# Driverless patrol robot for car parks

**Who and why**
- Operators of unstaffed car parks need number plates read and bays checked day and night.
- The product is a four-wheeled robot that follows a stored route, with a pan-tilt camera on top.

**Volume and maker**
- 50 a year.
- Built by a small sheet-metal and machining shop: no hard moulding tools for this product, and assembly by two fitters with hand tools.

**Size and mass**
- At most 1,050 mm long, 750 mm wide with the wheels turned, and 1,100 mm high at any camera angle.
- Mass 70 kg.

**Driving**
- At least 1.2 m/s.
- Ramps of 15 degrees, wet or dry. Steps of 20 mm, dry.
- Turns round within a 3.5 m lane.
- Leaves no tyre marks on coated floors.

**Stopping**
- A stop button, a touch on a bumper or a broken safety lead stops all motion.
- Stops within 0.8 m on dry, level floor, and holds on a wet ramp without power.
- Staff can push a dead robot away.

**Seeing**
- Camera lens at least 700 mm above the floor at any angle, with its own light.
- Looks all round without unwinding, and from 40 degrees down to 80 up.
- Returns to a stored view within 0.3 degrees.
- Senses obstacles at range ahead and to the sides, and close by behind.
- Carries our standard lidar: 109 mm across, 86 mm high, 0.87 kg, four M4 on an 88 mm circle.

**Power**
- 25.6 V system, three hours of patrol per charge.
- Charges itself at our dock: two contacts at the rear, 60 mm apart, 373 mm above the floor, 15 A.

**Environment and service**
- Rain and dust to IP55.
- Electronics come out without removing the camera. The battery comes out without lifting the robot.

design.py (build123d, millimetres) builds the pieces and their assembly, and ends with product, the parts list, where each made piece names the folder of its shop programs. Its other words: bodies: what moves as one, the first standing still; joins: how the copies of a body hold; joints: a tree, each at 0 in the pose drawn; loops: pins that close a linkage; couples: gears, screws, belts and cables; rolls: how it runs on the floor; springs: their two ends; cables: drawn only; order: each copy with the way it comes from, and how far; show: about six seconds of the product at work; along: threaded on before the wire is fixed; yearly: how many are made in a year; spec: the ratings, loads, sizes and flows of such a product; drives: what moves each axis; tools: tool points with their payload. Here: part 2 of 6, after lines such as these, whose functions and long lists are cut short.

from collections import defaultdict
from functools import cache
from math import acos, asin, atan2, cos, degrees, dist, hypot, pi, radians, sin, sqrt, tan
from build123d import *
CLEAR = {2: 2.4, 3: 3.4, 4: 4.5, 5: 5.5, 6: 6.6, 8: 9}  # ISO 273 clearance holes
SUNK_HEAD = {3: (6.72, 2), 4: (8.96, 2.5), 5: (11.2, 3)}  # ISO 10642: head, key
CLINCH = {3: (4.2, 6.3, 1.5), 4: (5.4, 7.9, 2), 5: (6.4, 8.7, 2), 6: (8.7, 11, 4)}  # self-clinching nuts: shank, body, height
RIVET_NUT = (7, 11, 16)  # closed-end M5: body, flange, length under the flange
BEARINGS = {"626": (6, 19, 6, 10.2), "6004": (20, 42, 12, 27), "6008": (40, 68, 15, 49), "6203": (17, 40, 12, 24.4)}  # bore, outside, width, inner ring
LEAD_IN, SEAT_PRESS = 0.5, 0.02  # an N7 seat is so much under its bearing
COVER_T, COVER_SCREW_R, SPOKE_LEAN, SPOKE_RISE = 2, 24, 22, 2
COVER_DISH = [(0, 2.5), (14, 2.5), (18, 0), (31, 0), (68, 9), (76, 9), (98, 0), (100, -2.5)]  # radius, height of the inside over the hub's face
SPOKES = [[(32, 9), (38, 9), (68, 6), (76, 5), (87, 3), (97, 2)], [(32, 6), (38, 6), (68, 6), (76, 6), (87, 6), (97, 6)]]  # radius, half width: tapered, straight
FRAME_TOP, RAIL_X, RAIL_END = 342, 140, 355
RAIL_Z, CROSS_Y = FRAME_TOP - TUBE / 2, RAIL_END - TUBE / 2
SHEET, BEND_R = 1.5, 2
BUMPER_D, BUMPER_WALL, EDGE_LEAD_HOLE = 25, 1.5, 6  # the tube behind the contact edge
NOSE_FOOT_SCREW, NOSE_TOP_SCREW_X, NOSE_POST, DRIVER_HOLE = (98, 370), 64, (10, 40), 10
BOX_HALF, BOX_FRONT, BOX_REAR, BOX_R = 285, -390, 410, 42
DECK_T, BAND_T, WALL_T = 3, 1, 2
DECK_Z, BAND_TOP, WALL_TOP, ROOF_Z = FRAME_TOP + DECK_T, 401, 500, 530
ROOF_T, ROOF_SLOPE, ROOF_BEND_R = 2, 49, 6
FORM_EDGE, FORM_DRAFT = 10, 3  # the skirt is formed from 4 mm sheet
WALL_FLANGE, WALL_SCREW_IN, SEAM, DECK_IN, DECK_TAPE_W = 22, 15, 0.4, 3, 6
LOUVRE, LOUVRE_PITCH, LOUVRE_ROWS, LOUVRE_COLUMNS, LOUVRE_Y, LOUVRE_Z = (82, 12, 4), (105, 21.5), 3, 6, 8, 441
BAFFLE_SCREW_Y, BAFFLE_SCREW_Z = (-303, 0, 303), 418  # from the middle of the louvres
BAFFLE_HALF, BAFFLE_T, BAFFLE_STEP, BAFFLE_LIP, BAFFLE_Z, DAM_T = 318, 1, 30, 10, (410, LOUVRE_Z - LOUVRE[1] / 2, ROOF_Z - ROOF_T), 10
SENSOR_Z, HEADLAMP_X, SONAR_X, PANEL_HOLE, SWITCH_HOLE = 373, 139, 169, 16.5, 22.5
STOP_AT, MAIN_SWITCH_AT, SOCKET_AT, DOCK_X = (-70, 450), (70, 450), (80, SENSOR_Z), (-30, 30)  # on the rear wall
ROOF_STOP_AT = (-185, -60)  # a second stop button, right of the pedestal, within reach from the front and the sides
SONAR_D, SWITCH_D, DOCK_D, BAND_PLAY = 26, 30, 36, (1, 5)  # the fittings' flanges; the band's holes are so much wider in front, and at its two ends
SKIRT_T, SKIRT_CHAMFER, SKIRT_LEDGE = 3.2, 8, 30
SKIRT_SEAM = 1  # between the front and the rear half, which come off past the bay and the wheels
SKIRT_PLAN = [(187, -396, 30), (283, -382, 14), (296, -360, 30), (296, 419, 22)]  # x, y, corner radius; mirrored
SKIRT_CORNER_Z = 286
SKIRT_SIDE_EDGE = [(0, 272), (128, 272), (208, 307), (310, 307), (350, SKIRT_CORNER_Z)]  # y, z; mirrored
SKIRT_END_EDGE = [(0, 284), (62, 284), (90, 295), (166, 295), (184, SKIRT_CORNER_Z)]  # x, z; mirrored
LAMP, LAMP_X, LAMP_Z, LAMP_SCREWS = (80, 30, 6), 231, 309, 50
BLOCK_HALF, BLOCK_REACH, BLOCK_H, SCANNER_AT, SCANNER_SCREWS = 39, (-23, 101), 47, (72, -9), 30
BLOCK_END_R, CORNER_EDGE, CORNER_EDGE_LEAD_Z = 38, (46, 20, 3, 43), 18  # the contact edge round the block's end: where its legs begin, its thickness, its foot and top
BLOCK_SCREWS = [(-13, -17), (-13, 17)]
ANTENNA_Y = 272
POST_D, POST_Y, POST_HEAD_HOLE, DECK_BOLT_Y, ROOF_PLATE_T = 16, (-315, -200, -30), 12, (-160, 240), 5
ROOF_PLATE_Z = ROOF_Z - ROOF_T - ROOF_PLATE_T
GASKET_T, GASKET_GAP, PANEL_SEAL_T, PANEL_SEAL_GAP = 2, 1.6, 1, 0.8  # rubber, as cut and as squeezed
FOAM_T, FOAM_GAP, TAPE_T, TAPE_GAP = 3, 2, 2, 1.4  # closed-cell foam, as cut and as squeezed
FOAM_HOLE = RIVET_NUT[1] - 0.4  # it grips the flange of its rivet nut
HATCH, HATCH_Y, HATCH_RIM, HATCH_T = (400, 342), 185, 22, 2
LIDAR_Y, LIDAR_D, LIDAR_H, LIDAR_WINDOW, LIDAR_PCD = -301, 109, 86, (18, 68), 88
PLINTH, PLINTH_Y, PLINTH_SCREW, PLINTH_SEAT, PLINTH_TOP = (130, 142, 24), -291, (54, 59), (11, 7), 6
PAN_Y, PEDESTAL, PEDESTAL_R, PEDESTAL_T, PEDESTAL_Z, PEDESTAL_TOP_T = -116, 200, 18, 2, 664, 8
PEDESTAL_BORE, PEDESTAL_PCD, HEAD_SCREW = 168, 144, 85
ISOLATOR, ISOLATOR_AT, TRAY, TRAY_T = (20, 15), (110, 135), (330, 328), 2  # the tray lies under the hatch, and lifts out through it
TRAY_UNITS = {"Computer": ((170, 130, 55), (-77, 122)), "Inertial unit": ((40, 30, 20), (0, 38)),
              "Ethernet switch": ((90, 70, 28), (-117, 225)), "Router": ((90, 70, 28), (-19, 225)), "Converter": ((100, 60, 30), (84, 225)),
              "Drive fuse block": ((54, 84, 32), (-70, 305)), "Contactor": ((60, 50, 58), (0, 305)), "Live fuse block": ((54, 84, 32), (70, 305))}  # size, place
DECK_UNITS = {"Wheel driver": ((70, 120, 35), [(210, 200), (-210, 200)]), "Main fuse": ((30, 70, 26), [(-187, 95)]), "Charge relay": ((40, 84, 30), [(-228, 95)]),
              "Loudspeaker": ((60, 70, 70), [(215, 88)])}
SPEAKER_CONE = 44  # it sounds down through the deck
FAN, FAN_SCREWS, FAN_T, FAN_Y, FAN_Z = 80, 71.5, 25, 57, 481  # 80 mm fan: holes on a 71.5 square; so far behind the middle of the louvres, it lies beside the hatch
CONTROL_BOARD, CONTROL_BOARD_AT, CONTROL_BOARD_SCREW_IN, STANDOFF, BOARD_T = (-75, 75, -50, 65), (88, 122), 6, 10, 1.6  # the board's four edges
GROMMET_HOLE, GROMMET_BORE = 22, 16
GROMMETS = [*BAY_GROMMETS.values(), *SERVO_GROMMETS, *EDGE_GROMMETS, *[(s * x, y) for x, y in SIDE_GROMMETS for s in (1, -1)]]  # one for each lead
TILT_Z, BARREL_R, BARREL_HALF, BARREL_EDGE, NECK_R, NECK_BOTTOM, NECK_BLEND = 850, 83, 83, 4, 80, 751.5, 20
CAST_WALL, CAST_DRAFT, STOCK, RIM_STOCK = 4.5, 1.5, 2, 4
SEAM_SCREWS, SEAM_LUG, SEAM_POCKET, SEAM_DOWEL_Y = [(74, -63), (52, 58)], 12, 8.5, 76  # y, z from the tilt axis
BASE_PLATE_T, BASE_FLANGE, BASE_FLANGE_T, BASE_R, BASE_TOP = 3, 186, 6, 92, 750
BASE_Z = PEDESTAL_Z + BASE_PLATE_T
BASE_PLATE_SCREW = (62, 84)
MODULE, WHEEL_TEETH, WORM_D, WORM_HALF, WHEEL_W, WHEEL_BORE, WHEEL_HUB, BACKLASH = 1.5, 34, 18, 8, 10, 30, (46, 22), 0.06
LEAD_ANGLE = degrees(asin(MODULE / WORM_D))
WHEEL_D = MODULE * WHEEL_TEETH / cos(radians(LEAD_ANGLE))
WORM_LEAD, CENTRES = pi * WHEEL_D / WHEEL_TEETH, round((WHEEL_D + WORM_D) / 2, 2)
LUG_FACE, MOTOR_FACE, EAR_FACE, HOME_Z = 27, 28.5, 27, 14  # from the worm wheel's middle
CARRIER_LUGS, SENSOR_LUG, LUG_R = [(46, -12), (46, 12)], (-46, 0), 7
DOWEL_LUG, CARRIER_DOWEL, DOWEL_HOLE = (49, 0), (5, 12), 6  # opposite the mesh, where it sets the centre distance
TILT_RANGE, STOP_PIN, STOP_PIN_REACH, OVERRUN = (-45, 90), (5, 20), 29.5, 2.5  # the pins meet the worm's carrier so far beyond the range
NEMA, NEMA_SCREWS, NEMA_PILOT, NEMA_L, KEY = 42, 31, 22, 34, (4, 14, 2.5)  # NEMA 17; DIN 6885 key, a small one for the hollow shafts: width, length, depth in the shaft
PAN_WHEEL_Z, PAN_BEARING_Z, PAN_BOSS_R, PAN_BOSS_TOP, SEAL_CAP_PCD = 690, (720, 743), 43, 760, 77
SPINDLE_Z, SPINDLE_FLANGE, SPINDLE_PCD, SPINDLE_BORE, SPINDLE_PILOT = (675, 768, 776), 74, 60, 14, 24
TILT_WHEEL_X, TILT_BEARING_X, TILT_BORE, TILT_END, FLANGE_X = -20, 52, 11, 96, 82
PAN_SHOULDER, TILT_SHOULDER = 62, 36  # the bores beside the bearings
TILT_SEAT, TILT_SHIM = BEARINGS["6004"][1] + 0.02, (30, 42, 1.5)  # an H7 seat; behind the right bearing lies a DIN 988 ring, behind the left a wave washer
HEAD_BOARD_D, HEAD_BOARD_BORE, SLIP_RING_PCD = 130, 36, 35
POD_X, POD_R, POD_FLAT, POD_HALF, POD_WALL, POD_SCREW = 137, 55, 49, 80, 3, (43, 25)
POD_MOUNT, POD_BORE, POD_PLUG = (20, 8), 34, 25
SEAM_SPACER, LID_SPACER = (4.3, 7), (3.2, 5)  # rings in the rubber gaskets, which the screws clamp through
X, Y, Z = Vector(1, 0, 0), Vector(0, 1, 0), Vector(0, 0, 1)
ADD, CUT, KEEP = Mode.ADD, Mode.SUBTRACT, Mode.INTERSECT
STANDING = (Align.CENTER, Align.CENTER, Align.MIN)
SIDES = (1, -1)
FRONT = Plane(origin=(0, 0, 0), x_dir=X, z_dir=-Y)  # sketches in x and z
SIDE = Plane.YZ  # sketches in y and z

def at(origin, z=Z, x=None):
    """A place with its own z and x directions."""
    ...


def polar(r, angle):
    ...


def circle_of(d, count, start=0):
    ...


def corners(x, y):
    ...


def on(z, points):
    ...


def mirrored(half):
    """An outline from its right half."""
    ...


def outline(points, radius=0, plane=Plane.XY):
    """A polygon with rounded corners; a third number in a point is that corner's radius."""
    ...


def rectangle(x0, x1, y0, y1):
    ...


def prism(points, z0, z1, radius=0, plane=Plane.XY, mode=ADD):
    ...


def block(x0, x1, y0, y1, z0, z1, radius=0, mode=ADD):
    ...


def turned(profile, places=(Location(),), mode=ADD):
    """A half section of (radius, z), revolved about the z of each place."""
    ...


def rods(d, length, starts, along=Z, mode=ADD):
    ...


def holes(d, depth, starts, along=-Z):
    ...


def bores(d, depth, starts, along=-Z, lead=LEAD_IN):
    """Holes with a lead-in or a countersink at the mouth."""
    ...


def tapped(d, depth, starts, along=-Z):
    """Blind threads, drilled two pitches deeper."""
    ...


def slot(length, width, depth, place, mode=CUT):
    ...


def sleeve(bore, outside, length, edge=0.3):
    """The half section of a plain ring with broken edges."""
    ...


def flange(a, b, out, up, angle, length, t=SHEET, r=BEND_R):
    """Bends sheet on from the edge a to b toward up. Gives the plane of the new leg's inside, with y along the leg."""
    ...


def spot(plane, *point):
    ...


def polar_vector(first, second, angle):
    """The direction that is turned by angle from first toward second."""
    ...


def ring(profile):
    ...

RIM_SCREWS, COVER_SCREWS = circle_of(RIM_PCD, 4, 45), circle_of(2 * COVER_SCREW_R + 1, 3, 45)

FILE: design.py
def cover_form(t):
    """What lies under the wheel cover's inside (t = 0) or outside: a dish with a crest and four raised spokes."""
    def height(r):
        (r0, z0), (r1, z1) = next(pair for pair in zip(COVER_DISH, COVER_DISH[1:]) if r <= pair[1][0])
        return z0 + (z1 - z0) * (r - r0) / (r1 - r0) + t

    def spoke(rows):
        tops = [height(r) + (SPOKE_RISE if 0 < k < len(rows) - 1 else -1) for k, (r, _) in enumerate(rows)]
        return loft([outline(mirrored([(half + 0.3 * t + 7, top - 4.5), (half + 0.3 * t, top)]), plane=SIDE.offset(r)) for (r, half), top in zip(rows, tops)], ruled=True, mode=Mode.PRIVATE)

    with BuildPart() as form:
        turned([(0, -10), *[(r + t * (r > 90) * (0.6 if r < 100 else 1), z + t * (r < 100) * (0.85 if r > 90 else 1)) for r, z in COVER_DISH], (COVER_DISH[-1][0] + t + 0.5, -10)])
        add([spoke(SPOKES[k % 2]).rotate(Axis.Z, 90 * k) for k in range(4)])
    return form.part


@cache
def make_wheel_cover():
    with BuildPart() as cover:
        add(cover_form(COVER_T))
        add(cover_form(0), mode=CUT)
        split(bisect_by=Plane.XY.offset(COVER_DISH[-1][1]))
        holes(CLEAR[4], COVER_T, on(COVER_T, COVER_SCREWS))
    return cover.part


# ================================================================ body
def box_plan(inset):
    return [(*p, BOX_R - inset) for p in rectangle(inset - BOX_HALF, BOX_HALF - inset, BOX_FRONT + inset, BOX_REAR - inset)]


def unit_screws(size, place=(0, 0)):
    """Bought boxes have two tapped holes in their floor, on the diagonal."""
    return [(place[0] + s * (size[0] / 2 - 8), place[1] + s * (size[1] / 2 - 8)) for s in SIDES]


CORNER = at((BOX_HALF - BOX_R, BOX_FRONT + BOX_R, DECK_Z), Z, X - Y)  # x points out of the front left corner
SKIRT_SCREWS = [(s * x, y) for s in SIDES for x, y in [(185, BOX_FRONT + WALL_SCREW_IN), (185, BOX_REAR - WALL_SCREW_IN), *[(BOX_HALF - WALL_SCREW_IN, y) for y in (-95, 95)]]]
SHELL_SCREWS = [(s * (BOX_HALF - WALL_SCREW_IN), y) for s in SIDES for y in (-195, 325)]  # over the tyres: they hold only the shell, and their heads lie in the skirt's holes
WALL_SCREWS = SKIRT_SCREWS + SHELL_SCREWS
POSTS = [(s * RAIL_X, y) for s in SIDES for y in POST_Y]
DECK_BOLTS = [(s * RAIL_X, y) for s in SIDES for y in DECK_BOLT_Y]
END_SCREWS = corners(NOSE_TOP_SCREW_X, CROSS_Y)
DECK_UNIT_SCREWS = [p for size, spots in DECK_UNITS.values() for place in spots for p in unit_screws(size, place)]
TRAY_FEET = [(x, y + HATCH_Y) for x, y in corners(*ISOLATOR_AT)]
BLOCK_FEET = [tuple((CORNER * Pos(p)).position)[:2] for p in BLOCK_SCREWS]
PEDESTAL_SCREWS = [(x, y + PAN_Y) for x, y in circle_of(PEDESTAL_PCD, 6)]
PLINTH_SCREWS = [(x, y + PLINTH_Y) for x, y in corners(*PLINTH_SCREW)]
HEAD_CABLE_HOLE, LIDAR_CABLE_HOLE = 90, 24
HATCH_SCREW = HATCH[0] / 2 + HATCH_RIM / 2, HATCH[1] / 2 + HATCH_RIM / 2
HATCH_SCREWS = [*corners(HATCH_SCREW[0] - 3, HATCH_SCREW[1] - 3), *corners(HATCH_SCREW[0] / 3, HATCH_SCREW[1]), *corners(HATCH_SCREW[0], HATCH_SCREW[1] / 3)]
HATCH_NUTS = [(x, y + HATCH_Y) for x, y in HATCH_SCREWS]


@cache
def make_deck():
    with BuildPart() as deck:
        prism(box_plan(DECK_IN), 0, DECK_T)
        holes(CLEAR[6], DECK_T, on(DECK_T, POSTS + DECK_BOLTS + WALL_SCREWS))
        holes(CLEAR[5], DECK_T, on(DECK_T, END_SCREWS + BLOCK_FEET + TRAY_FEET))
        holes(CLEAR[4], DECK_T, on(DECK_T, DECK_UNIT_SCREWS))
        holes(GROMMET_HOLE, DECK_T, on(DECK_T, GROMMETS))
        holes(SPEAKER_CONE, DECK_T, on(DECK_T, DECK_UNITS["Loudspeaker"][1]))
    return deck.part


def drawn(plan, rows, radius):
    """A vacuum-formed shape through rows of (height, inset from the plan), rounded at each but the lowest."""
    form = loft([Pos(0, 0, z) * (offset(plan, -inset, mode=Mode.PRIVATE) if inset else plan) for z, inset in rows], ruled=True, mode=Mode.PRIVATE)
    return form.fillet(radius, [edge for edge in form.edges() if (edge @ 0).Z > rows[0][0] + 1 and abs((edge @ 0).Z - (edge @ 1).Z) < 0.001])


def shoulder(top, rise, run, bottom, t):
    """Rows for a drafted wall that ends in a chamfer of rise and run under a flat top, t inside the outer skin."""
    draft, slope = radians(FORM_DRAFT), atan2(run, rise)
    knee = t * cos((slope + draft) / 2) / cos((slope - draft) / 2), t * sin((slope + draft) / 2) / cos((slope - draft) / 2)
    return [(bottom, knee[0] - (top - rise - knee[1] - bottom) * tan(draft)), (top - rise - knee[1], knee[0]), (top - t, run + t * tan(pi / 4 - slope / 2))]


def skirt_form(t, bottom=SKIRT_SIDE_EDGE[0][1]):
    return drawn(outline(mirrored(SKIRT_PLAN)), shoulder(FRAME_TOP, SKIRT_CHAMFER, SKIRT_CHAMFER, bottom, t), FORM_EDGE - t)


def lamp_place(s, rear=False):
    """The seat of a corner lamp on the skirt's drafted face, z outward."""
    (x0, y0, _), (x1, y1, _) = SKIRT_PLAN[:2]
    along = Vector(s, 0) if rear else Vector(s * (x1 - x0), y1 - y0).normalized()
    y = SKIRT_PLAN[-1][1] if rear else y0 + (LAMP_X - x0) * (y1 - y0) / (x1 - x0)
    out = Y if rear else along.cross(Z) * s
    return at(Vector(s * LAMP_X, y, LAMP_Z) + out * (FRAME_TOP - SKIRT_CHAMFER - LAMP_Z) * tan(radians(FORM_DRAFT)), polar_vector(out, Z, FORM_DRAFT), along)


LAMP_PLACES = [lamp_place(s, rear) for rear in (False, True) for s in SIDES]
LAMP_HOLES = [(-LAMP_SCREWS / 2, CLEAR[4]), (0, 8), (LAMP_SCREWS / 2, CLEAR[4])]  # place, size
SKIRT_SPACER, SKIRT_SCREW_L = (5.3, 12), 20  # the skirt's screws clamp deck and wall through these
SKIRT_HOLE = SKIRT_SPACER[1] + 2  # the plastic grows more than the deck in the sun
SKIRT_WINDOW = [(*p[:2], 20) for p in box_plan(SKIRT_LEDGE)]


@cache
def skirt_ring():
    side_end, end_end = SKIRT_SIDE_EDGE[-1][0], SKIRT_END_EDGE[-1][0]
    with BuildPart() as skirt:
        add(skirt_form(0))
        add(skirt_form(SKIRT_T, 260), mode=CUT)
        for s in SIDES:
            prism(mirrored([*SKIRT_SIDE_EDGE, (450, SKIRT_CORNER_Z), (450, 250)]), *sorted((s * end_end, s * 320)), plane=SIDE, mode=CUT)
            prism(mirrored([*SKIRT_END_EDGE, (end_end, 250)]), *sorted((s * side_end, s * 450)), plane=FRONT, mode=CUT)
        prism(SKIRT_WINDOW, FRAME_TOP - 10, FRAME_TOP, mode=CUT)
        holes(SKIRT_HOLE, SKIRT_T, on(FRAME_TOP, WALL_SCREWS))
        for place in LAMP_PLACES:
            for x, d in LAMP_HOLES:
                holes(d, SKIRT_T + 2, [spot(Plane(place), x, 0, 1)], -Plane(place).z_dir)
    return skirt.part


def skirt_half(way):
    with BuildPart() as half:
        add(skirt_ring())
        split(bisect_by=Plane(origin=way * SKIRT_SEAM / 2, z_dir=way))
    return half.part


@cache
def make_skirt():
    """The rear half."""
    return skirt_half(Y)


@cache
def make_front_skirt():
    return skirt_half(-Y)


ROOF_LEG = (ROOF_Z - ROOF_T - WALL_TOP - ROOF_BEND_R * (1 - cos(radians(ROOF_SLOPE)))) / sin(radians(ROOF_SLOPE))
ROOF_FLAT = BAND_T + (ROOF_BEND_R + ROOF_T) * sin(radians(ROOF_SLOPE)) + ROOF_LEG * cos(radians(ROOF_SLOPE))  # where the flat top begins, from the box's outline
ROOF_CORNERS = [(BOX_HALF - BOX_R, BOX_REAR - BOX_R), (BOX_R - BOX_HALF, BOX_REAR - BOX_R), (BOX_R - BOX_HALF, BOX_FRONT + BOX_R), (BOX_HALF - BOX_R, BOX_FRONT + BOX_R)]


def hatch_plan(rim=0, y=0):
    """The hatch's opening, or an outline so far round it."""
    return [(px, py + y, 20) for px, py in rectangle(-HATCH[0] / 2 - rim, HATCH[0] / 2 + rim, -HATCH[1] / 2 - rim, HATCH[1] / 2 + rim)]


@cache
def make_roof():
    """Its four chamfers stand on the wall's top edge. The seam is welded all round and dressed flush; the bead is left out"""
    under, x, (front, rear) = ROOF_Z - ROOF_T, BOX_HALF - ROOF_FLAT, (BOX_FRONT + ROOF_FLAT, BOX_REAR - ROOF_FLAT)
    (end_x, rear_y), (_, front_y) = ROOF_CORNERS[0], ROOF_CORNERS[-1]
    with BuildPart() as roof:
        prism(mirrored([(end_x, front), (end_x, front_y), (x, front_y), (x, rear_y), (end_x, rear_y), (end_x, rear)]), under, ROOF_Z)
        for s, y in zip(SIDES, (rear, front)):
            flange((s * x, front_y, under), (s * x, rear_y, under), s * X, -Z, ROOF_SLOPE, ROOF_LEG, ROOF_T, ROOF_BEND_R)
            flange((-end_x, y, under), (end_x, y, under), s * Y, -Z, ROOF_SLOPE, ROOF_LEG, ROOF_T, ROOF_BEND_R)
        for d, points in ((HEAD_CABLE_HOLE, [(0, PAN_Y)]), (LIDAR_CABLE_HOLE, [(0, LIDAR_Y)]), (SWITCH_HOLE, [ROOF_STOP_AT]),
                          (CLEAR[6], PEDESTAL_SCREWS), (CLEAR[5], PLINTH_SCREWS), (RIVET_NUT[0], HATCH_NUTS)):
            holes(d, ROOF_T, on(ROOF_Z, points))
        prism(hatch_plan(y=HATCH_Y), under, ROOF_Z, mode=CUT)
    return roof.part


def roof_skin(t, more=0):
    """The roof's section at a corner, t over its underside, as (radius, z) from the corner's axis outward; more lengthens the chamfer."""
    bend, slope = ROOF_BEND_R + t, radians(ROOF_SLOPE)
    knee, leg = BOX_R - ROOF_FLAT + bend * tan(slope / 2), bend * tan(slope / 2) + ROOF_LEG + more
    return [(0, t), (knee, t, bend), (knee + leg * cos(slope), t - leg * sin(slope))]


@cache
def make_roof_corner():
    """A quarter cone, trimmed to the wall and welded into the notch between two of the roof's chamfers."""
    under, over = roof_skin(0), roof_skin(ROOF_T)
    with BuildPart() as corner:
        revolve(outline([*under, (over[-1][0], under[-1][1]), *over[::-1]], plane=Plane.XZ), Axis.Z, 90)
    return corner.part


@cache
def make_hatch_gasket():
    with BuildPart() as gasket:
        prism(hatch_plan(HATCH_RIM), -FOAM_T / 2, FOAM_T / 2)
        prism(hatch_plan(), -FOAM_T / 2, FOAM_T / 2, mode=CUT)
        holes(FOAM_HOLE, FOAM_T, on(FOAM_T / 2, HATCH_SCREWS))
    return gasket.part


@cache
def make_hatch_cover():
    """Over the whole tray, the main fuse, the drivers' plugs and the fans' filters."""
    with BuildPart() as cover:
        prism(hatch_plan(HATCH_RIM), 0, HATCH_T)
        holes(CLEAR[5], HATCH_T, on(HATCH_T, HATCH_SCREWS))
        holes(PANEL_HOLE, HATCH_T, [(0, ANTENNA_Y - HATCH_Y, HATCH_T)])
    return cover.part


def wrap(inset, t, z0, z1):
    """A strip rolled round the box's four corners, with its seam at the back."""
    prism(box_plan(inset), z0, z1)
    prism(box_plan(inset + t), z0, z1, mode=CUT)
    block(-SEAM / 2, SEAM / 2, BOX_REAR - 10, BOX_REAR, z0, z1, mode=CUT)


# x, z, the hole in the wall, the hole in the band. The band is laid on from the front, and its ends may fall 2.5 short: the rear fittings pass it, and seal on the wall.
FRONT_HOLES = [(x, SENSOR_Z, PANEL_HOLE, PANEL_HOLE + BAND_PLAY[0]) for x in (-SONAR_X, -HEADLAMP_X, 0, HEADLAMP_X, SONAR_X)]
REAR_HOLES = [*[(x, SENSOR_Z, PANEL_HOLE, SONAR_D + BAND_PLAY[1]) for x in (-SONAR_X, SONAR_X)], *[(*p, SWITCH_HOLE, SWITCH_D + BAND_PLAY[1]) for p in (STOP_AT, MAIN_SWITCH_AT, SOCKET_AT)],
              *[(x, SENSOR_Z, PANEL_HOLE, DOCK_D + BAND_PLAY[1]) for x in DOCK_X]]
NOTCH = BLOCK_HALF * sqrt(2) - BOX_R + BAND_T + WALL_T + TAPE_GAP * sqrt(2)  # how far the corner's opening runs into the flat sides
LOUVRES = [(LOUVRE_Y + (column - (LOUVRE_COLUMNS - 1) / 2) * LOUVRE_PITCH[0], LOUVRE_Z + row * LOUVRE_PITCH[1]) for row in range(LOUVRE_ROWS) for column in range(LOUVRE_COLUMNS)]
WALL_FOOT = DECK_Z + FOAM_GAP


def sensor_openings(band=False):
    for spots, y, way in ((FRONT_HOLES, BOX_FRONT, Y), (REAR_HOLES, BOX_REAR, -Y)):
        for x, z, in_wall, in_band in spots:
            holes(in_band if band else in_wall, 4, [(x, y, z)], way)
    block(BOX_HALF - BOX_R - NOTCH, BOX_HALF, BOX_FRONT, BOX_FRONT + BOX_R + NOTCH, FRAME_TOP, DECK_Z + BLOCK_H + TAPE_GAP, mode=CUT)


def louvre_hood(drop):
    """A hood that opens toward -y and falls to its other three sides; drop lowers it to its underside."""
    length, width, height = LOUVRE
    with BuildPart() as hood:
        prism([(-width / 2, -drop), (width / 2, -drop), (-width / 2, height - drop)], -length / 2, length / 2, plane=SIDE)
        prism(mirrored([(length / 2, -drop), (length / 2 - height, height - drop)]), -width / 2, width / 2, plane=FRONT, mode=KEEP)
    return hood.part


@cache
def make_shell_wall():
    seats = [at((s * (BOX_HALF - BAND_T), y, z), s * X, s * Y) for s in SIDES for y, z in LOUVRES]
    hood, room = louvre_hood(0), louvre_hood(WALL_T)
    with BuildPart() as wall:
        wrap(BAND_T, WALL_T, WALL_FOOT, WALL_TOP)
        sensor_openings()
        for s in SIDES:
            holes(CLEAR[3], WALL_T, [(s * (BOX_HALF - BAND_T), LOUVRE_Y + y, BAFFLE_SCREW_Z) for y in BAFFLE_SCREW_Y], -s * X)
        with Locations(*seats):
            add(hood)
            add(room, mode=CUT)
    return wall.part


def block_room(side):
    """Takes away the room of the corner block, and so much beside it."""
    prism(rectangle(BLOCK_REACH[0], BLOCK_REACH[1], -BLOCK_HALF - side, BLOCK_HALF + side), -FRAME_TOP - 10, 10, plane=Plane(CORNER), mode=CUT)


@cache
def make_wall_foot():
    """A flat frame, welded inside the wall's lower edge: it sizes the wall, and presses on the deck's tape all round."""
    with BuildPart() as foot:
        prism(box_plan(BAND_T + WALL_T + 0.1), 0, WALL_T)
        prism(box_plan(BAND_T + WALL_T + WALL_FLANGE), 0, WALL_T, mode=CUT)
        block_room(TAPE_GAP)
        holes(RIVET_NUT[0], WALL_T, on(WALL_T, WALL_SCREWS))
    return foot.part


BAFFLE_BACK, FAN_HOLES = -BAFFLE_STEP - 2 * BAFFLE_T, corners(FAN_SCREWS / 2, FAN_SCREWS / 2)


@cache
def make_rain_baffle():
    """x = 0 lies on the wall's inside. Sealed to wall and roof, it shuts a duct behind the louvres, whose only way into the box is the filter fan. Rain runs out over its shelf at the lowest row."""
    foot, step, top = BAFFLE_Z
    with BuildPart() as baffle:
        block(-BAFFLE_T, 0, -BAFFLE_HALF, BAFFLE_HALF, foot, step - BEND_R - BAFFLE_T)
        shelf = flange((-BAFFLE_T, -BAFFLE_HALF, step - BEND_R - BAFFLE_T), (-BAFFLE_T, BAFFLE_HALF, step - BEND_R - BAFFLE_T), Z, -X, 90, BAFFLE_STEP - 2 * BEND_R, BAFFLE_T)
        edge = spot(shelf, 0, BAFFLE_STEP - 2 * BEND_R, -BAFFLE_T)
        flange(edge - Y * BAFFLE_HALF, edge + Y * BAFFLE_HALF, -X, Z, 90, top - step - 2 * BEND_R - BAFFLE_T, BAFFLE_T)
        flange((BAFFLE_BACK, -BAFFLE_HALF, top - BEND_R - BAFFLE_T), (BAFFLE_BACK, BAFFLE_HALF, top - BEND_R - BAFFLE_T), Z, -X, 90, BAFFLE_LIP, BAFFLE_T)
        holes(FAN - 10, BAFFLE_T, [(BAFFLE_BACK, FAN_Y, FAN_Z)], X)
        holes(CLINCH[4][0], BAFFLE_T, [(BAFFLE_BACK, FAN_Y + y, FAN_Z + z) for y, z in FAN_HOLES], X)
        holes(CLINCH[3][0], BAFFLE_T, [(0, y, BAFFLE_SCREW_Z) for y in BAFFLE_SCREW_Y], -X)
    return baffle.part


@cache
def make_right_rain_baffle():
    left = make_rain_baffle()
    with BuildPart() as baffle:
        mirror(left, Plane.XZ)
    return baffle.part


@cache
def make_baffle_dam():
    """Foam, cut 0.5 larger all round than the duct whose end it shuts."""
    (_, step, top), over = BAFFLE_Z, 0.5
    knee = over - (top - WALL_TOP) / tan(radians(ROOF_SLOPE))
    with BuildPart() as dam:
        prism([(over, step - over), (over, WALL_TOP + over), (knee, top + over), (BAFFLE_BACK + BAFFLE_T - over, top + over), (BAFFLE_BACK + BAFFLE_T - over, step - over, 2)], -DAM_T / 2, DAM_T / 2)
    return dam.part


@cache
def make_band():
    with BuildPart() as band:
        wrap(0, BAND_T, FRAME_TOP, BAND_TOP)
        sensor_openings(band=True)
    return band.part


SCANNER_FEET = [(SCANNER_AT[0], SCANNER_AT[1] + s * SCANNER_SCREWS / 2) for s in SIDES]


@cache
def make_corner_block():
    """Stands on the deck's corner, fills the opening in the wall and carries the plane scanner."""
    inner, outer = BLOCK_REACH
    with BuildPart() as body:
        prism([(inner, -BLOCK_HALF, 3), (outer, -BLOCK_HALF, BLOCK_END_R), (outer, BLOCK_HALF, BLOCK_END_R), (inner, BLOCK_HALF, 3)], 0, BLOCK_H)
        holes(EDGE_LEAD_HOLE, outer - SCANNER_AT[0] - 5, [(outer, SCANNER_AT[1], CORNER_EDGE_LEAD_Z)], -X)  # the contact edge's lead joins the scanner's
        holes(12, 20, [(*SCANNER_AT, BLOCK_H)])  # the scanner's lead goes down and inward
        prism([(SCANNER_AT[1] + y, z) for y, z in [(-7, 20), (0, 12), (7, 20), (7, 34), (-7, 34)]], inner, SCANNER_AT[0] + 7, plane=SIDE, mode=CUT)
        holes(6, 12, on(0, BLOCK_SCREWS), Z)  # for M5 inserts
        turned([(0, 0), (3.5, 0), (3.5, BLOCK_H - 7), (CLEAR[3] / 2, BLOCK_H - 7), (CLEAR[3] / 2, BLOCK_H), (0, BLOCK_H)], [Pos(p) for p in SCANNER_FEET], CUT)
    return body.part


POST_L, POST_THREADS = ROOF_PLATE_Z - DECK_Z, [(6, 16), (5, 14)]  # foot, top
POST_PROFILE = [(0, 0), (POST_D / 2 - LEAD_IN, 0), (POST_D / 2, LEAD_IN), (POST_D / 2, POST_L - LEAD_IN), (POST_D / 2 - LEAD_IN, POST_L), (0, POST_L)]


@cache
def make_post():
    with BuildPart() as post:
        turned(POST_PROFILE)
        tapped(*POST_THREADS[0], [(0, 0, 0)], Z)
        tapped(*POST_THREADS[1], [(0, 0, POST_L)])
    return post.part


@cache
def make_roof_plate():
    edge, t = RAIL_X + 14, ROOF_PLATE_T
    with BuildPart() as plate:
        prism(mirrored([(66, -358, 6), (edge, POST_Y[0] - 14, 10), (edge, POST_Y[-1] + 14, 10)]), 0, t)
        for s in SIDES:
            block(*sorted((s * 76, s * 126)), POST_Y[0] + 19, POST_Y[1] - 20, 0, t, 15, CUT)
        holes(HEAD_CABLE_HOLE, t, [(0, PAN_Y, t)])
        holes(70, t, [(0, LIDAR_Y, t)])
        holes(CLINCH[6][0], t, on(t, PEDESTAL_SCREWS))
        holes(CLINCH[5][0], t, on(t, PLINTH_SCREWS))
        bores(CLEAR[5], t, on(t, POSTS), lead=(SUNK_HEAD[5][0] - CLEAR[5]) / 2)
    return plate.part


TRAY_SCREWS = [p for size, place in TRAY_UNITS.values() for p in unit_screws(size, place)]
CONTROL_BOARD_HOLES = [(k * (CONTROL_BOARD[1] - CONTROL_BOARD_SCREW_IN), y + s * CONTROL_BOARD_SCREW_IN) for k in (-1, 0, 1) for s, y in zip(SIDES, CONTROL_BOARD[2:])]
CONTROL_BOARD_FEET = [(x + CONTROL_BOARD_AT[0], y + CONTROL_BOARD_AT[1]) for x, y in CONTROL_BOARD_HOLES]


@cache
def make_tray():
    x, front, rear = TRAY[0] / 2, HATCH_Y - TRAY[1] / 2, HATCH_Y + TRAY[1] / 2
    with BuildPart() as tray:
        block(-x, x, front, rear, -TRAY_T, 0)
        for s in SIDES:
            flange((s * x, front, 0), (s * x, rear, 0), s * X, Z, 90, 10, TRAY_T)
        holes(CLEAR[5], TRAY_T, on(0, TRAY_FEET))
        holes(CLEAR[4], TRAY_T, on(0, TRAY_SCREWS))
        holes(4.2, TRAY_T, on(0, CONTROL_BOARD_FEET))
        for centre in (TRAY_UNITS["Computer"][1], CONTROL_BOARD_AT):  # air for their undersides
            prism([(px + centre[0], py + centre[1]) for px, py in rectangle(-55, 55, -32, 46)], -TRAY_T, 0, 10, mode=CUT)
    return tray.part


@cache
def make_control_board():
    with BuildPart() as board:
        block(*CONTROL_BOARD, 0, BOARD_T)
        holes(3.2, BOARD_T, on(BOARD_T, CONTROL_BOARD_HOLES))
    return board.part


LIDAR_SCREWS = [(x, y + LIDAR_Y - PLINTH_Y) for x, y in circle_of(LIDAR_PCD, 4, 45)]


@cache
def make_lidar_plinth():
    x, y, h = PLINTH[0] / 2, PLINTH[1] / 2, PLINTH[2]
    with BuildPart() as plinth:
        block(-x, x, -y, y, 0, h, 12)
        block(20 - x, x - 20, 8 - y, y - 8, 0, h - PLINTH_TOP, 10, CUT)
        holes(LIDAR_CABLE_HOLE, h, [(0, LIDAR_Y - PLINTH_Y, h)])
        holes(CLEAR[4], PLINTH_TOP, on(h, LIDAR_SCREWS))
        holes(CLEAR[5], h, on(h, corners(*PLINTH_SCREW)))
        holes(*PLINTH_SEAT, on(h, corners(*PLINTH_SCREW)))
    return plinth.part


def square(width, z0, z1, radius, mode=ADD):
    block(-width / 2, width / 2, -width / 2, width / 2, z0, z1, radius, mode)


PEDESTAL_H = PEDESTAL_Z - PEDESTAL_TOP_T - ROOF_Z


@cache
def make_pedestal_wall():
    with BuildPart() as wall:
        square(PEDESTAL, 0, PEDESTAL_H, PEDESTAL_R)
        square(PEDESTAL - 2 * PEDESTAL_T, 0, PEDESTAL_H, PEDESTAL_R - PEDESTAL_T, CUT)
        block(-SEAM / 2, SEAM / 2, 0, PEDESTAL, 0, PEDESTAL_H, mode=CUT)
    return wall.part


@cache
def make_pedestal_foot():
    with BuildPart() as foot:
        square(PEDESTAL - 2 * PEDESTAL_T - 0.2, 0, ROOF_PLATE_T, PEDESTAL_R - PEDESTAL_T)
        holes(HEAD_CABLE_HOLE + 24, ROOF_PLATE_T, [(0, 0, ROOF_PLATE_T)])
        holes(CLEAR[6], ROOF_PLATE_T, on(ROOF_PLATE_T, circle_of(PEDESTAL_PCD, 6)))
    return foot.part


PEDESTAL_CHAMFER = 5

@cache
def make_pedestal_top():
    with BuildPart() as top:
        square(PEDESTAL, 0, PEDESTAL_TOP_T, PEDESTAL_R)
        chamfer(top.edges().group_by(Axis.Z)[-1], PEDESTAL_CHAMFER)
        holes(PEDESTAL_BORE, PEDESTAL_TOP_T, [(0, 0, PEDESTAL_TOP_T)])
        holes(5, PEDESTAL_TOP_T, on(PEDESTAL_TOP_T, corners(HEAD_SCREW, HEAD_SCREW)))
    return top.part


# ================================================================ head: base and pan axis
DRAFT, BASE_DRAFT, PRINT = tan(radians(CAST_DRAFT)), tan(radians(1.1)), 20
PAN_LUGS = [(x, -y) for x, y in (*CARRIER_LUGS, SENSOR_LUG)]
BASE_PLATE_SCREWS = [(s * BASE_PLATE_SCREW[0], s * BASE_PLATE_SCREW[1]) for s in SIDES]
BASE_H, BASE_LUG_Z, BASE_BOSS_Z = BASE_TOP - BASE_Z, PAN_WHEEL_Z + LUG_FACE - BASE_Z, PAN_BOSS_TOP - BASE_Z


def head_base_outside():
    """The head's base as it leaves the sand, with stock on the flange, the top and the boss. It parts at the flange's underside."""
    low, top, boss = -STOCK, BASE_H + STOCK, BASE_BOSS_Z + STOCK
    with BuildPart() as outside:
        extrude(outline(rectangle(-BASE_FLANGE / 2, BASE_FLANGE / 2, -BASE_FLANGE / 2, BASE_FLANGE / 2), 8, Plane.XY.offset(low)), BASE_FLANGE_T - low, taper=CAST_DRAFT)
        turned([(0, low), (BASE_R, low), (BASE_R - (top - low) * BASE_DRAFT, top, 4), (PAN_BOSS_R + 0.3, top), (PAN_BOSS_R, boss), (0, boss)])
    return outside.part


@cache
def head_base_core():
    """The room inside, with its print. It leaves stock on the lugs and in the bore, which stays shut under the riser."""
    low, lug, ceiling, r = -STOCK, BASE_LUG_Z - STOCK, BASE_H - CAST_WALL, BASE_R - CAST_WALL + 0.5
    with BuildPart() as core:
        turned([(0, low - PRINT), (r - 2, low - PRINT), (r, low), (r - (ceiling - low) * BASE_DRAFT, ceiling, 4), (PAN_BOSS_R, ceiling, 4),
                (PAN_BOSS_R - (ceiling - lug) * DRAFT, lug), (29, lug), (29 - (ceiling - lug) * DRAFT, ceiling, 4), (0, ceiling)])
        turned([(0, lug), (LUG_R, lug), (LUG_R + (BASE_H - lug) * DRAFT, BASE_H), (0, BASE_H)], [Pos(p) for p in [*PAN_LUGS, DOWEL_LUG]], CUT)
    return core.part


@cache
def make_head_base():
    with BuildPart() as base:
        add(head_base_outside())
        add(head_base_core(), mode=CUT)
        square(2 * BASE_FLANGE, -STOCK, 0, 0, CUT)
        rods(130, STOCK, [(0, 0, BASE_LUG_Z)], -Z, CUT)
        turned([(PAN_BOSS_R + 1, BASE_H), (BASE_FLANGE, BASE_H), (BASE_FLANGE, BASE_BOSS_Z + 5), (0, BASE_BOSS_Z + 5), (0, BASE_BOSS_Z), (PAN_BOSS_R + 1, BASE_BOSS_Z)], mode=CUT)
        bores(BEARINGS["6008"][1] - SEAT_PRESS, PAN_BOSS_TOP - PAN_BEARING_Z[0], [(0, 0, BASE_BOSS_Z)])
        holes(PAN_SHOULDER, BASE_BOSS_Z, [(0, 0, BASE_BOSS_Z)])
        tapped(3, 8, on(BASE_BOSS_Z, circle_of(SEAL_CAP_PCD, 4, 45)))
        tapped(4, 10, on(BASE_LUG_Z, PAN_LUGS), Z)
        holes(CARRIER_DOWEL[0], DOWEL_HOLE, on(BASE_LUG_Z, [DOWEL_LUG]), Z)
        bores(CLEAR[5], BASE_FLANGE_T, on(BASE_FLANGE_T, corners(HEAD_SCREW, HEAD_SCREW)), lead=(SUNK_HEAD[5][0] - CLEAR[5]) / 2)
        holes(3, BASE_FLANGE_T, on(BASE_FLANGE_T, BASE_PLATE_SCREWS))
    return base.part


BASE_GROMMET = (-45, -40)


@cache
def make_base_plate():
    with BuildPart() as plate:
        square(BASE_FLANGE, 0, BASE_PLATE_T, 8)
        holes(CLEAR[5], BASE_PLATE_T, on(BASE_PLATE_T, corners(HEAD_SCREW, HEAD_SCREW)))
        bores(CLEAR[3], BASE_PLATE_T, on(0, BASE_PLATE_SCREWS), Z, (SUNK_HEAD[3][0] - CLEAR[3]) / 2)
        holes(12, BASE_PLATE_T, [(0, 0, BASE_PLATE_T)])
        holes(3, BASE_PLATE_T, on(BASE_PLATE_T, circle_of(SLIP_RING_PCD, 3)))
        holes(GROMMET_HOLE, BASE_PLATE_T, on(BASE_PLATE_T, [BASE_GROMMET]))
    return plate.part


PAN_BEARING_TOP = PAN_BEARING_Z[1] + BEARINGS["6008"][2]
SEAL_CAP_H, SEAL_CAP_SPIGOT = SPINDLE_Z[1] - 1 - PAN_BEARING_TOP, 2.2
SEAL_CAP_PROFILE = [(28, 0), (33.45, 0), (33.95, 0.5), (33.95, SEAL_CAP_SPIGOT), (PAN_BOSS_R, SEAL_CAP_SPIGOT), (PAN_BOSS_R, SEAL_CAP_H - 0.5), (PAN_BOSS_R - 0.5, SEAL_CAP_H),
                    (31.5, SEAL_CAP_H), (31, SEAL_CAP_H - 0.5), (31, SEAL_CAP_H - 7), (28, SEAL_CAP_H - 7)]
PAN_SPACER_L = PAN_BEARING_Z[1] - PAN_BEARING_Z[0] - BEARINGS["6008"][2]
INNER_SPACER_PROFILE, OUTER_SPACER_PROFILE = sleeve(40.1, 46, PAN_SPACER_L), sleeve(61, 67.9, PAN_SPACER_L)
PAN_HUB_TOP = PAN_WHEEL_Z + WHEEL_HUB[1]
SPINDLE_PROFILE = [(r, z - SPINDLE_Z[2]) for r, z in [
    (SPINDLE_BORE / 2, SPINDLE_Z[0]), (14, SPINDLE_Z[0]), (15, SPINDLE_Z[0] + 1), (15, PAN_HUB_TOP + 1), (19.5, PAN_HUB_TOP + 1), (20, PAN_HUB_TOP + 2), (20, PAN_BEARING_TOP),
    (23.5, PAN_BEARING_TOP), (24, PAN_BEARING_TOP + 1), (24, SPINDLE_Z[1]), (SPINDLE_FLANGE / 2 - 0.5, SPINDLE_Z[1]), (SPINDLE_FLANGE / 2, SPINDLE_Z[1] + 0.5),
    (SPINDLE_FLANGE / 2, SPINDLE_Z[2] - 0.5), (SPINDLE_FLANGE / 2 - 0.5, SPINDLE_Z[2]), (SPINDLE_PILOT / 2 - 0.05, SPINDLE_Z[2]), (SPINDLE_PILOT / 2 - 0.05, SPINDLE_Z[2] + 3.5),
    (SPINDLE_PILOT / 2 - 0.55, SPINDLE_Z[2] + 4), (SPINDLE_BORE / 2 + 1, SPINDLE_Z[2] + 4), (SPINDLE_BORE / 2, SPINDLE_Z[2] + 3)]]
SPINDLE_SCREWS = [polar(SPINDLE_PCD / 2, angle) for angle in (-55, 0, 55)]  # all in the right half housing, so that the left one comes off
WHEEL_KEY = 8  # the key's middle, from the wheel's middle toward its hub


@cache
def make_seal_cap():
    with BuildPart() as cap:
        turned(SEAL_CAP_PROFILE)
        holes(CLEAR[3], SEAL_CAP_H, on(SEAL_CAP_H, circle_of(SEAL_CAP_PCD, 4, 45)))
        holes(6, 3.3, on(SEAL_CAP_H, circle_of(SEAL_CAP_PCD, 4, 45)))
    return cap.part


@cache
def make_inner_spacer():
    return ring(INNER_SPACER_PROFILE)


@cache
def make_outer_spacer():
    return ring(OUTER_SPACER_PROFILE)


def keyseat(radius, z):
    slot(KEY[1], KEY[0], KEY[2] + 1, at((radius - KEY[2], 0, z), X, Z))


@cache
def make_pan_spindle():
    """z = 0 is the face under the turning housing. The lower end is M30 x 1.5."""
    under = SPINDLE_Z[1] - SPINDLE_Z[2]
    with BuildPart() as spindle:
        turned(SPINDLE_PROFILE)
        keyseat(WHEEL_BORE / 2, PAN_WHEEL_Z + WHEEL_KEY - SPINDLE_Z[2])
        bores(CLEAR[4], -under, [(-x, y, under) for x, y in SPINDLE_SCREWS], Z, (SUNK_HEAD[4][0] - CLEAR[4]) / 2)
    return spindle.part


# ================================================================ head: the worm drive of both axes
# The wheel turns about z at the origin with its hub toward -z; the worm lies along y, with the motor toward +y.
WORM_ROOT, WORM_TIP, WORM_NECK = WORM_D / 2 - 1.25 * MODULE, WORM_D / 2 + MODULE, 6.5
WORM_SEAT, WORM_SET_SCREW, MOTOR_SHAFT = EAR_FACE - BEARINGS["626"][2], 17, 24
WORM_END = EAR_FACE + 5
WORM_CREST_END = WORM_HALF - (WORM_TIP - WORM_NECK) * tan(radians(30))  # both ends are chamfered to under the root, so that the thread runs out blunt
WORM_PROFILE = [(0, -WORM_END), (2, -WORM_END), (2.5, 0.5 - WORM_END), (2.5, 1.5 - EAR_FACE), (3, 2 - EAR_FACE), (3, -WORM_SEAT), (4.2, -WORM_SEAT), (4.2, -WORM_HALF), (WORM_NECK, -WORM_HALF),
                (WORM_TIP, -WORM_CREST_END), (WORM_TIP, WORM_CREST_END), (WORM_NECK, WORM_HALF), (WORM_NECK, 22.5), (6, 23), (3, 23), (2.5, 22.5), (2.5, MOTOR_FACE - MOTOR_SHAFT - 1.5), (0, MOTOR_FACE - MOTOR_SHAFT - 1.5)]
WORM_GROOVE_TIP, WORM_TURNS = 1, 6  # the groove is half the lead at the pitch line; all of the backlash is cut into the wheel


@cache
def make_worm():
    """One start, right-handed, 20 degree flanks; it runs in PTFE grease. It sits on the stepper's flatted shaft; the far end is M5."""
    flank, start = WORM_GROOVE_TIP / 2 + (WORM_TIP + 0.2 - WORM_ROOT) * tan(radians(20)), -WORM_TURNS / 2 * WORM_LEAD
    section = [(WORM_ROOT, start - WORM_GROOVE_TIP / 2), (WORM_TIP + 0.2, start - flank), (WORM_TIP + 0.2, start + flank), (WORM_ROOT, start + WORM_GROOVE_TIP / 2)]
    turn = sweep(outline(section, plane=Plane.XZ), Helix(WORM_LEAD, WORM_LEAD, WORM_D / 2, center=(0, 0, start)), is_frenet=True)
    with BuildPart() as worm:
        turned(WORM_PROFILE)
        for k in range(WORM_TURNS):
            add(turn.moved(Pos(0, 0, k * WORM_LEAD)), mode=CUT)
        holes(3, WORM_NECK, [(0, WORM_NECK, WORM_SET_SCREW)], -Y)
    return worm.part


WHEEL_TIP_R = WHEEL_D / 2 + MODULE
WHEEL_BLANK = [(WHEEL_BORE / 2 + 0.5, -WHEEL_HUB[1]), (WHEEL_HUB[0] / 2 - 0.5, -WHEEL_HUB[1]), (WHEEL_HUB[0] / 2, 0.5 - WHEEL_HUB[1]), (WHEEL_HUB[0] / 2, -WHEEL_W / 2), (WHEEL_TIP_R, -WHEEL_W / 2),
               (WHEEL_TIP_R, WHEEL_W / 2), (WHEEL_BORE / 2 + 0.5, WHEEL_W / 2), (WHEEL_BORE / 2, WHEEL_W / 2 - 0.5), (WHEEL_BORE / 2, 0.5 - WHEEL_HUB[1])]
KEYWAY = KEY[0] - KEY[2] + 0.3


def involute_teeth(turn):
    """The wheel's section, with a tooth turned so far from +x."""
    pressure, r = radians(20), WHEEL_D / 2
    base, root = r * cos(pressure), r - 1.25 * MODULE

    def half(radius):
        angle = acos(min(base / radius, 1))
        return degrees((pi * r / WHEEL_TEETH - BACKLASH) / (2 * r) + tan(pressure) - pressure - tan(angle) + angle)

    with BuildSketch(Plane.XY.offset(-WHEEL_W / 2)) as section:
        with BuildLine():
            for k in range(WHEEL_TEETH):
                middle = turn + k * 360 / WHEEL_TEETH
                rising, falling = ([polar(radius, middle + s * half(radius)) for radius in (root, r, WHEEL_TIP_R)] for s in (-1, 1))
                ThreePointArc(*rising)
                Line(rising[2], falling[2])
                ThreePointArc(*falling)
                Line(falling[0], polar(root, middle + 360 / WHEEL_TEETH - half(root)))
        make_face()
    return section.sketch.face()


@cache
def make_worm_wheel():
    twist = degrees(WHEEL_W * tan(radians(LEAD_ANGLE)) / (WHEEL_D / 2))
    teeth = Solid.extrude_linear_with_rotation(involute_teeth(-twist / 2), (0, 0, 0), Z * WHEEL_W, twist)
    with BuildPart() as wheel:
        add(teeth)
        turned([(0, -WHEEL_HUB[1]), *WHEEL_BLANK[1:3], (WHEEL_HUB[0] / 2, 0), (0, 0)])
        bores(WHEEL_BORE, WHEEL_W, [(0, 0, WHEEL_W / 2)])
        bores(WHEEL_BORE, WHEEL_HUB[1], [(0, 0, -WHEEL_HUB[1])], Z)
        block(0, WHEEL_BORE / 2 + KEYWAY, -KEY[0] / 2, KEY[0] / 2, -WHEEL_HUB[1], WHEEL_W / 2, mode=CUT)
        holes(4, WHEEL_HUB[0] / 2, [(0, WHEEL_HUB[0] / 2, -HOME_Z)], -Y)  # set screw
    return wheel.part


NEMA_HOLES = [(CENTRES + x, z) for x, z in corners(NEMA_SCREWS / 2, NEMA_SCREWS / 2)]
EAR_HALF, EAR_TOP, EAR_BORE, EAR_SCREW, KEEPER_T, CARRIER_T = 13, 19, 14, 14, 2, 7
EAR_END = EAR_FACE - 0.15  # the worm's bearing stands so much proud of the ear, and the keeper clamps it without end float
EAR_SCREWS, CARRIER_FLOOR = [(CENTRES, s * EAR_SCREW) for s in SIDES], CARRIER_T - LUG_FACE


@cache
def make_worm_carrier():
    near, far = CENTRES - NEMA / 2, CENTRES + NEMA / 2
    with BuildPart() as carrier:
        prism([(CENTRES - EAR_HALF, -EAR_END), (far, -EAR_END), (far, MOTOR_FACE), (near, MOTOR_FACE), (near, MOTOR_FACE - 4), (27, 10, 12), (27, -10, 12), (CENTRES - EAR_HALF, 8 - EAR_FACE)], -LUG_FACE, CARRIER_FLOOR)
        block(near, far, MOTOR_FACE - 4, MOTOR_FACE, CARRIER_FLOOR, NEMA / 2)
        block(CENTRES - EAR_HALF, CENTRES + EAR_HALF, -EAR_END, 8 - EAR_FACE, CARRIER_FLOOR, EAR_TOP)
        holes(CLEAR[4], CARRIER_T, on(CARRIER_FLOOR, CARRIER_LUGS))
        holes(CARRIER_DOWEL[0], CARRIER_T, on(CARRIER_FLOOR, [DOWEL_LUG]))
        bores(NEMA_PILOT + 0.1, 4, [(CENTRES, MOTOR_FACE, 0)], -Y)
        holes(CLEAR[3], 4, [(x, MOTOR_FACE, z) for x, z in NEMA_HOLES], -Y)
        bores(BEARINGS["626"][1] - SEAT_PRESS, EAR_END - WORM_SEAT, [(CENTRES, -EAR_END, 0)], Y, 0.3)
        holes(EAR_BORE, 8, [(CENTRES, -EAR_FACE, 0)], Y)
        holes(4, 8, [(x, -EAR_FACE, z) for x, z in EAR_SCREWS], Y)
    return carrier.part


@cache
def make_bearing_keeper():
    """Holds the worm's bearing in the carrier's ear against the thrust."""
    with BuildPart() as keeper:
        block(1 - EAR_HALF, EAR_HALF - 1, -EAR_TOP, EAR_TOP, 0, KEEPER_T, 8)
        holes(EAR_BORE + 1, KEEPER_T, [(0, 0, KEEPER_T)])
        holes(CLEAR[4], KEEPER_T, [(0, s * EAR_SCREW, KEEPER_T) for s in SIDES])
    return keeper.part


# ================================================================ head: turning housing and tilt axis
# A half housing lies on +x of the point where the axes cross. The other is the same piece, turned about the pan axis.
ALONG_X = at((0, 0, 0), X, Y)
SEAM_X, NECK_Z, FLOOR_Z, FLOOR_T = GASKET_GAP / 2, NECK_BOTTOM - TILT_Z, SPINDLE_Z[2] - TILT_Z, 6
TILT_LUG_X, TILT_SEAT_X = LUG_FACE - TILT_WHEEL_X, TILT_BEARING_X - TILT_SHIM[2]
TILT_LUGS = [(x, -y) for x, y in (*CARRIER_LUGS, SENSOR_LUG)]  # y, z
SEAM_POINTS = [(s * y, z) for s in SIDES for y, z in SEAM_SCREWS]
END_RECESS, FLOOR_PAD = 60, 40


def along_x(profile, points=((0, 0),), mode=ADD):
    turned(profile, [Pos(0, y, z) * ALONG_X for y, z in points], mode)


def housing_outside():
    """The half housing as it leaves the sand, with stock on the seam and the neck's rim. It parts at the seam."""
    seam, end, rim = SEAM_X - STOCK, BARREL_HALF, NECK_Z - RIM_STOCK
    with BuildPart() as outside:
        along_x([(0, seam - 15), (BARREL_R + 15 * DRAFT, seam - 15), (BARREL_R - 110 * DRAFT, seam + 110), (0, seam + 110)])
        with Locations(Location((seam - 1, 0, rim - 10), (0, 0, 180))):
            Cylinder(NECK_R + 1, 10 - rim, align=STANDING)
        split(bisect_by=Plane.YZ.offset(seam - 14))
        fillet([edge for edge in outside.edges().filter_by(GeomType.BSPLINE) if (edge @ 0.5).X > 0], NECK_BLEND)
        prism([(seam, rim), (end, rim + (end - seam) * DRAFT), (end, 100), (seam, 100)], -100, 100, plane=FRONT, mode=KEEP)
        fillet(outside.faces().filter_by(Plane.YZ).sort_by(Axis.X)[-1].edges(), BARREL_EDGE)
        for y, z in SEAM_POINTS:  # notches for the seam's screws
            way = Vector(y, z if z > 0 else 0).normalized()
            with BuildSketch(SIDE.offset(SEAM_LUG + 1.5)):
                SlotCenterPoint(Vector(y, z) + way * 6, (y, z), SEAM_POCKET + 1)
            extrude(amount=end - SEAM_LUG if z > 0 else 32, taper=-CAST_DRAFT, mode=CUT)
    return outside.part


@cache
def housing_core():
    """The rooms over and under the floor, with their print. It leaves the bosses, with stock on the floor, the lugs and the bore."""
    seam, end, inside, lug, room_r = SEAM_X - STOCK, BARREL_HALF, BARREL_HALF - CAST_WALL, TILT_LUG_X - STOCK, BARREL_R - CAST_WALL

    def neck(z0, z1, top_slope):
        """Half of the upright neck's inside, its ends drafted."""
        with BuildPart() as half:
            rods(2 * (NECK_R - CAST_WALL + 1), z1 - z0 + 20, [(seam - 1, 0, z0 - 10)])
            prism([(seam, z0), (end, z0 + DRAFT * (end - seam)), (end, z1 - top_slope * (end - seam)), (seam, z1)], -end, end, plane=FRONT, mode=KEEP)
        return half.part

    with BuildPart() as core:
        along_x([(0, seam), (room_r, seam), (room_r - (inside - seam) * DRAFT, inside, 5), (0, inside)])
        add(neck(FLOOR_Z + FLOOR_T - 1.5, 0, 0))
        split(bisect_by=Plane(origin=(seam, 0, FLOOR_Z + FLOOR_T - 1.5), z_dir=(-DRAFT, 0, 1)))
        add(neck(NECK_Z - STOCK - 10, FLOOR_Z - STOCK, DRAFT))
        along_x([(0, lug), (27, lug), (27 + (end - lug) * DRAFT, end), (0, end)], mode=CUT)
        along_x([(0, lug), (LUG_R, lug), (LUG_R + (end - lug) * DRAFT, end), (0, end)], [*TILT_LUGS, DOWEL_LUG], CUT)
        along_x([(0, seam), (8.5, seam), (8.5 + (end - seam) * DRAFT, end), (0, end)], [p for p in SEAM_POINTS if p[1] > 0], CUT)
        with BuildSketch(SIDE.offset(seam)):  # the lower bosses run down into the floor
            with Locations(*[(y, z - 1.75) for y, z in SEAM_POINTS if z < 0]):
                SlotCenterToCenter(3.5, 17, rotation=90)
        extrude(amount=45 - seam, taper=-CAST_DRAFT, mode=CUT)
        along_x([(0, seam), (5.5, seam), (5.5 + (end - seam) * DRAFT, end), (0, end)], [(s * (SEAM_DOWEL_Y + 1), 0) for s in SIDES], CUT)
        along_x([(0, lug), (16, lug), (15.4, lug + 22, 4), (0, lug + 22)])
        extrude(outline(mirrored([(NECK_R - 2, NECK_Z - STOCK - 12), (NECK_R - 2, 0), (45, room_r - 16)]), 6, SIDE.offset(seam)), PRINT, dir=-X, taper=3)
    return core.part


@cache
def make_housing_half():
    with BuildPart() as half:
        add(housing_outside())
        add(housing_core(), mode=CUT)
        block(-10, SEAM_X, -100, 100, -120, 100, mode=CUT)
        block(-10, 100, -100, 100, -120, NECK_Z, mode=CUT)
        holes(2 * FLOOR_PAD, 10, [(0, 0, FLOOR_Z)])
        holes(SPINDLE_PILOT, FLOOR_T + 2, [(0, 0, FLOOR_Z)], Z)
        holes(4, FLOOR_T + 2, on(FLOOR_Z, SPINDLE_SCREWS), Z)
        holes(120, STOCK, [(TILT_LUG_X, 0, 0)], -X)
        tapped(4, 10, [(TILT_LUG_X, y, z) for y, z in TILT_LUGS], X)
        holes(CARRIER_DOWEL[0], DOWEL_HOLE, [(TILT_LUG_X, *DOWEL_LUG)], X)
        holes(END_RECESS, 2, [(BARREL_HALF, 0, 0)], -X)
        bores(TILT_SEAT, BARREL_HALF - 2 - TILT_SEAT_X, [(BARREL_HALF - 2, 0, 0)], -X)
        holes(TILT_SHOULDER, 40, [(BARREL_HALF, 0, 0)], -X)
        for y, z in SEAM_POINTS:
            holes(CLEAR[4] if y < 0 else 4, SEAM_LUG, [(SEAM_LUG, y, z)], -X)
            holes(SEAM_POCKET, BARREL_HALF, [(SEAM_LUG, y, z)], X)
        holes(4, 8, [(SEAM_X, s * SEAM_DOWEL_Y, 0) for s in SIDES], X)
    return half.part


@cache
def make_housing_gasket():
    """The shape of the housing's seam, cut from sheet: z is its thickness."""
    seam = make_housing_half().faces().filter_by(Plane.YZ).group_by(Axis.X)[0]
    with BuildPart() as gasket:
        for face in seam:
            extrude(Plane.YZ.offset(SEAM_X + GASKET_T / 2).to_local_coords(Face(face.outer_wire())), GASKET_T, dir=Z)
        holes(SEAM_SPACER[1], GASKET_T, on(GASKET_T / 2, SEAM_POINTS))
        holes(CLEAR[4], GASKET_T, [(s * SEAM_DOWEL_Y, 0, GASKET_T / 2) for s in SIDES])
    return gasket.part


TILT_COLLAR, COLLAR_W, COLLAR_R = TILT_WHEEL_X + WHEEL_W / 2, 9, 17
TILT_SHAFT_PROFILE = [(TILT_BORE / 2, LEAD_IN - TILT_END), (TILT_BORE / 2 + LEAD_IN, -TILT_END), (9.2, -TILT_END), (10, 0.8 - TILT_END), (10, -TILT_BEARING_X), (13, -TILT_BEARING_X), (13, -44), (14.5, -44), (15, -43.5), (15, TILT_COLLAR),
                      (COLLAR_R, TILT_COLLAR), (COLLAR_R, TILT_COLLAR + COLLAR_W), (13, TILT_COLLAR + COLLAR_W), (13, TILT_BEARING_X), (10, TILT_BEARING_X), (10, TILT_END - 0.8), (9.2, TILT_END),
                      (TILT_BORE / 2 + LEAD_IN, TILT_END), (TILT_BORE / 2, TILT_END - LEAD_IN)]
FLANGE_KEY_X, CABLE_SLOT = 75, (17, 42, 10)  # the slot's middle, length and width
POD_IN = POD_X - POD_FLAT
TILT_BEARING_OUT = TILT_BEARING_X + BEARINGS["6004"][2]
POD_FLANGE_PROFILE = [(r, z - POD_IN) for r, z in [(10.5, TILT_BEARING_OUT), (13, TILT_BEARING_OUT), (13, TILT_BEARING_OUT + 1), (14.5, TILT_BEARING_OUT + 1), (15, TILT_BEARING_OUT + 2.5), (15, FLANGE_X), (27.5, FLANGE_X),
                                                   (28, FLANGE_X + 0.5), (28, POD_IN - 0.5), (27.5, POD_IN), (10.5, POD_IN), (10, POD_IN - 0.5), (10, TILT_BEARING_OUT + 0.5)]]


def stop_angle(face):
    """Where a stop pin points when its tip meets a face of the carrier that lies so far from the axis."""
    return degrees(acos(face / hypot(STOP_PIN_REACH, STOP_PIN[0] / 2)) + atan2(STOP_PIN[0] / 2, STOP_PIN_REACH))


STOP_PIN_WAYS = [Vector(polar(1, angle)) for angle in (stop_angle(CENTRES - NEMA / 2) + TILT_RANGE[1] + OVERRUN, TILT_RANGE[0] - OVERRUN - stop_angle(CENTRES - EAR_HALF))]  # up, down
STOP_PIN_FEET = [way * (STOP_PIN_REACH - STOP_PIN[1]) + Z * (TILT_COLLAR + COLLAR_W / 2) for way in STOP_PIN_WAYS]


@cache
def make_tilt_shaft():
    """Both ends are M20 x 1. The pods' leads go in at the slot."""
    with BuildPart() as shaft:
        turned(TILT_SHAFT_PROFILE)
        keyseat(WHEEL_BORE / 2, TILT_WHEEL_X - WHEEL_KEY)
        for s in SIDES:
            keyseat(10, s * FLANGE_KEY_X)
        slot(CABLE_SLOT[1], CABLE_SLOT[2], 20, at((0, 0, CABLE_SLOT[0]), X, Z))
        for foot, way in zip(STOP_PIN_FEET, STOP_PIN_WAYS):
            holes(*STOP_PIN, [foot], way)
    return shaft.part


@cache
def make_pod_flange():
    with BuildPart() as hub:
        turned(POD_FLANGE_PROFILE)
        block(0, 10 + KEYWAY, -KEY[0] / 2, KEY[0] / 2, TILT_BEARING_OUT - POD_IN, 0, mode=CUT)
        holes(4, POD_IN - FLANGE_X, on(0, corners(*POD_MOUNT)))
    return hub.part
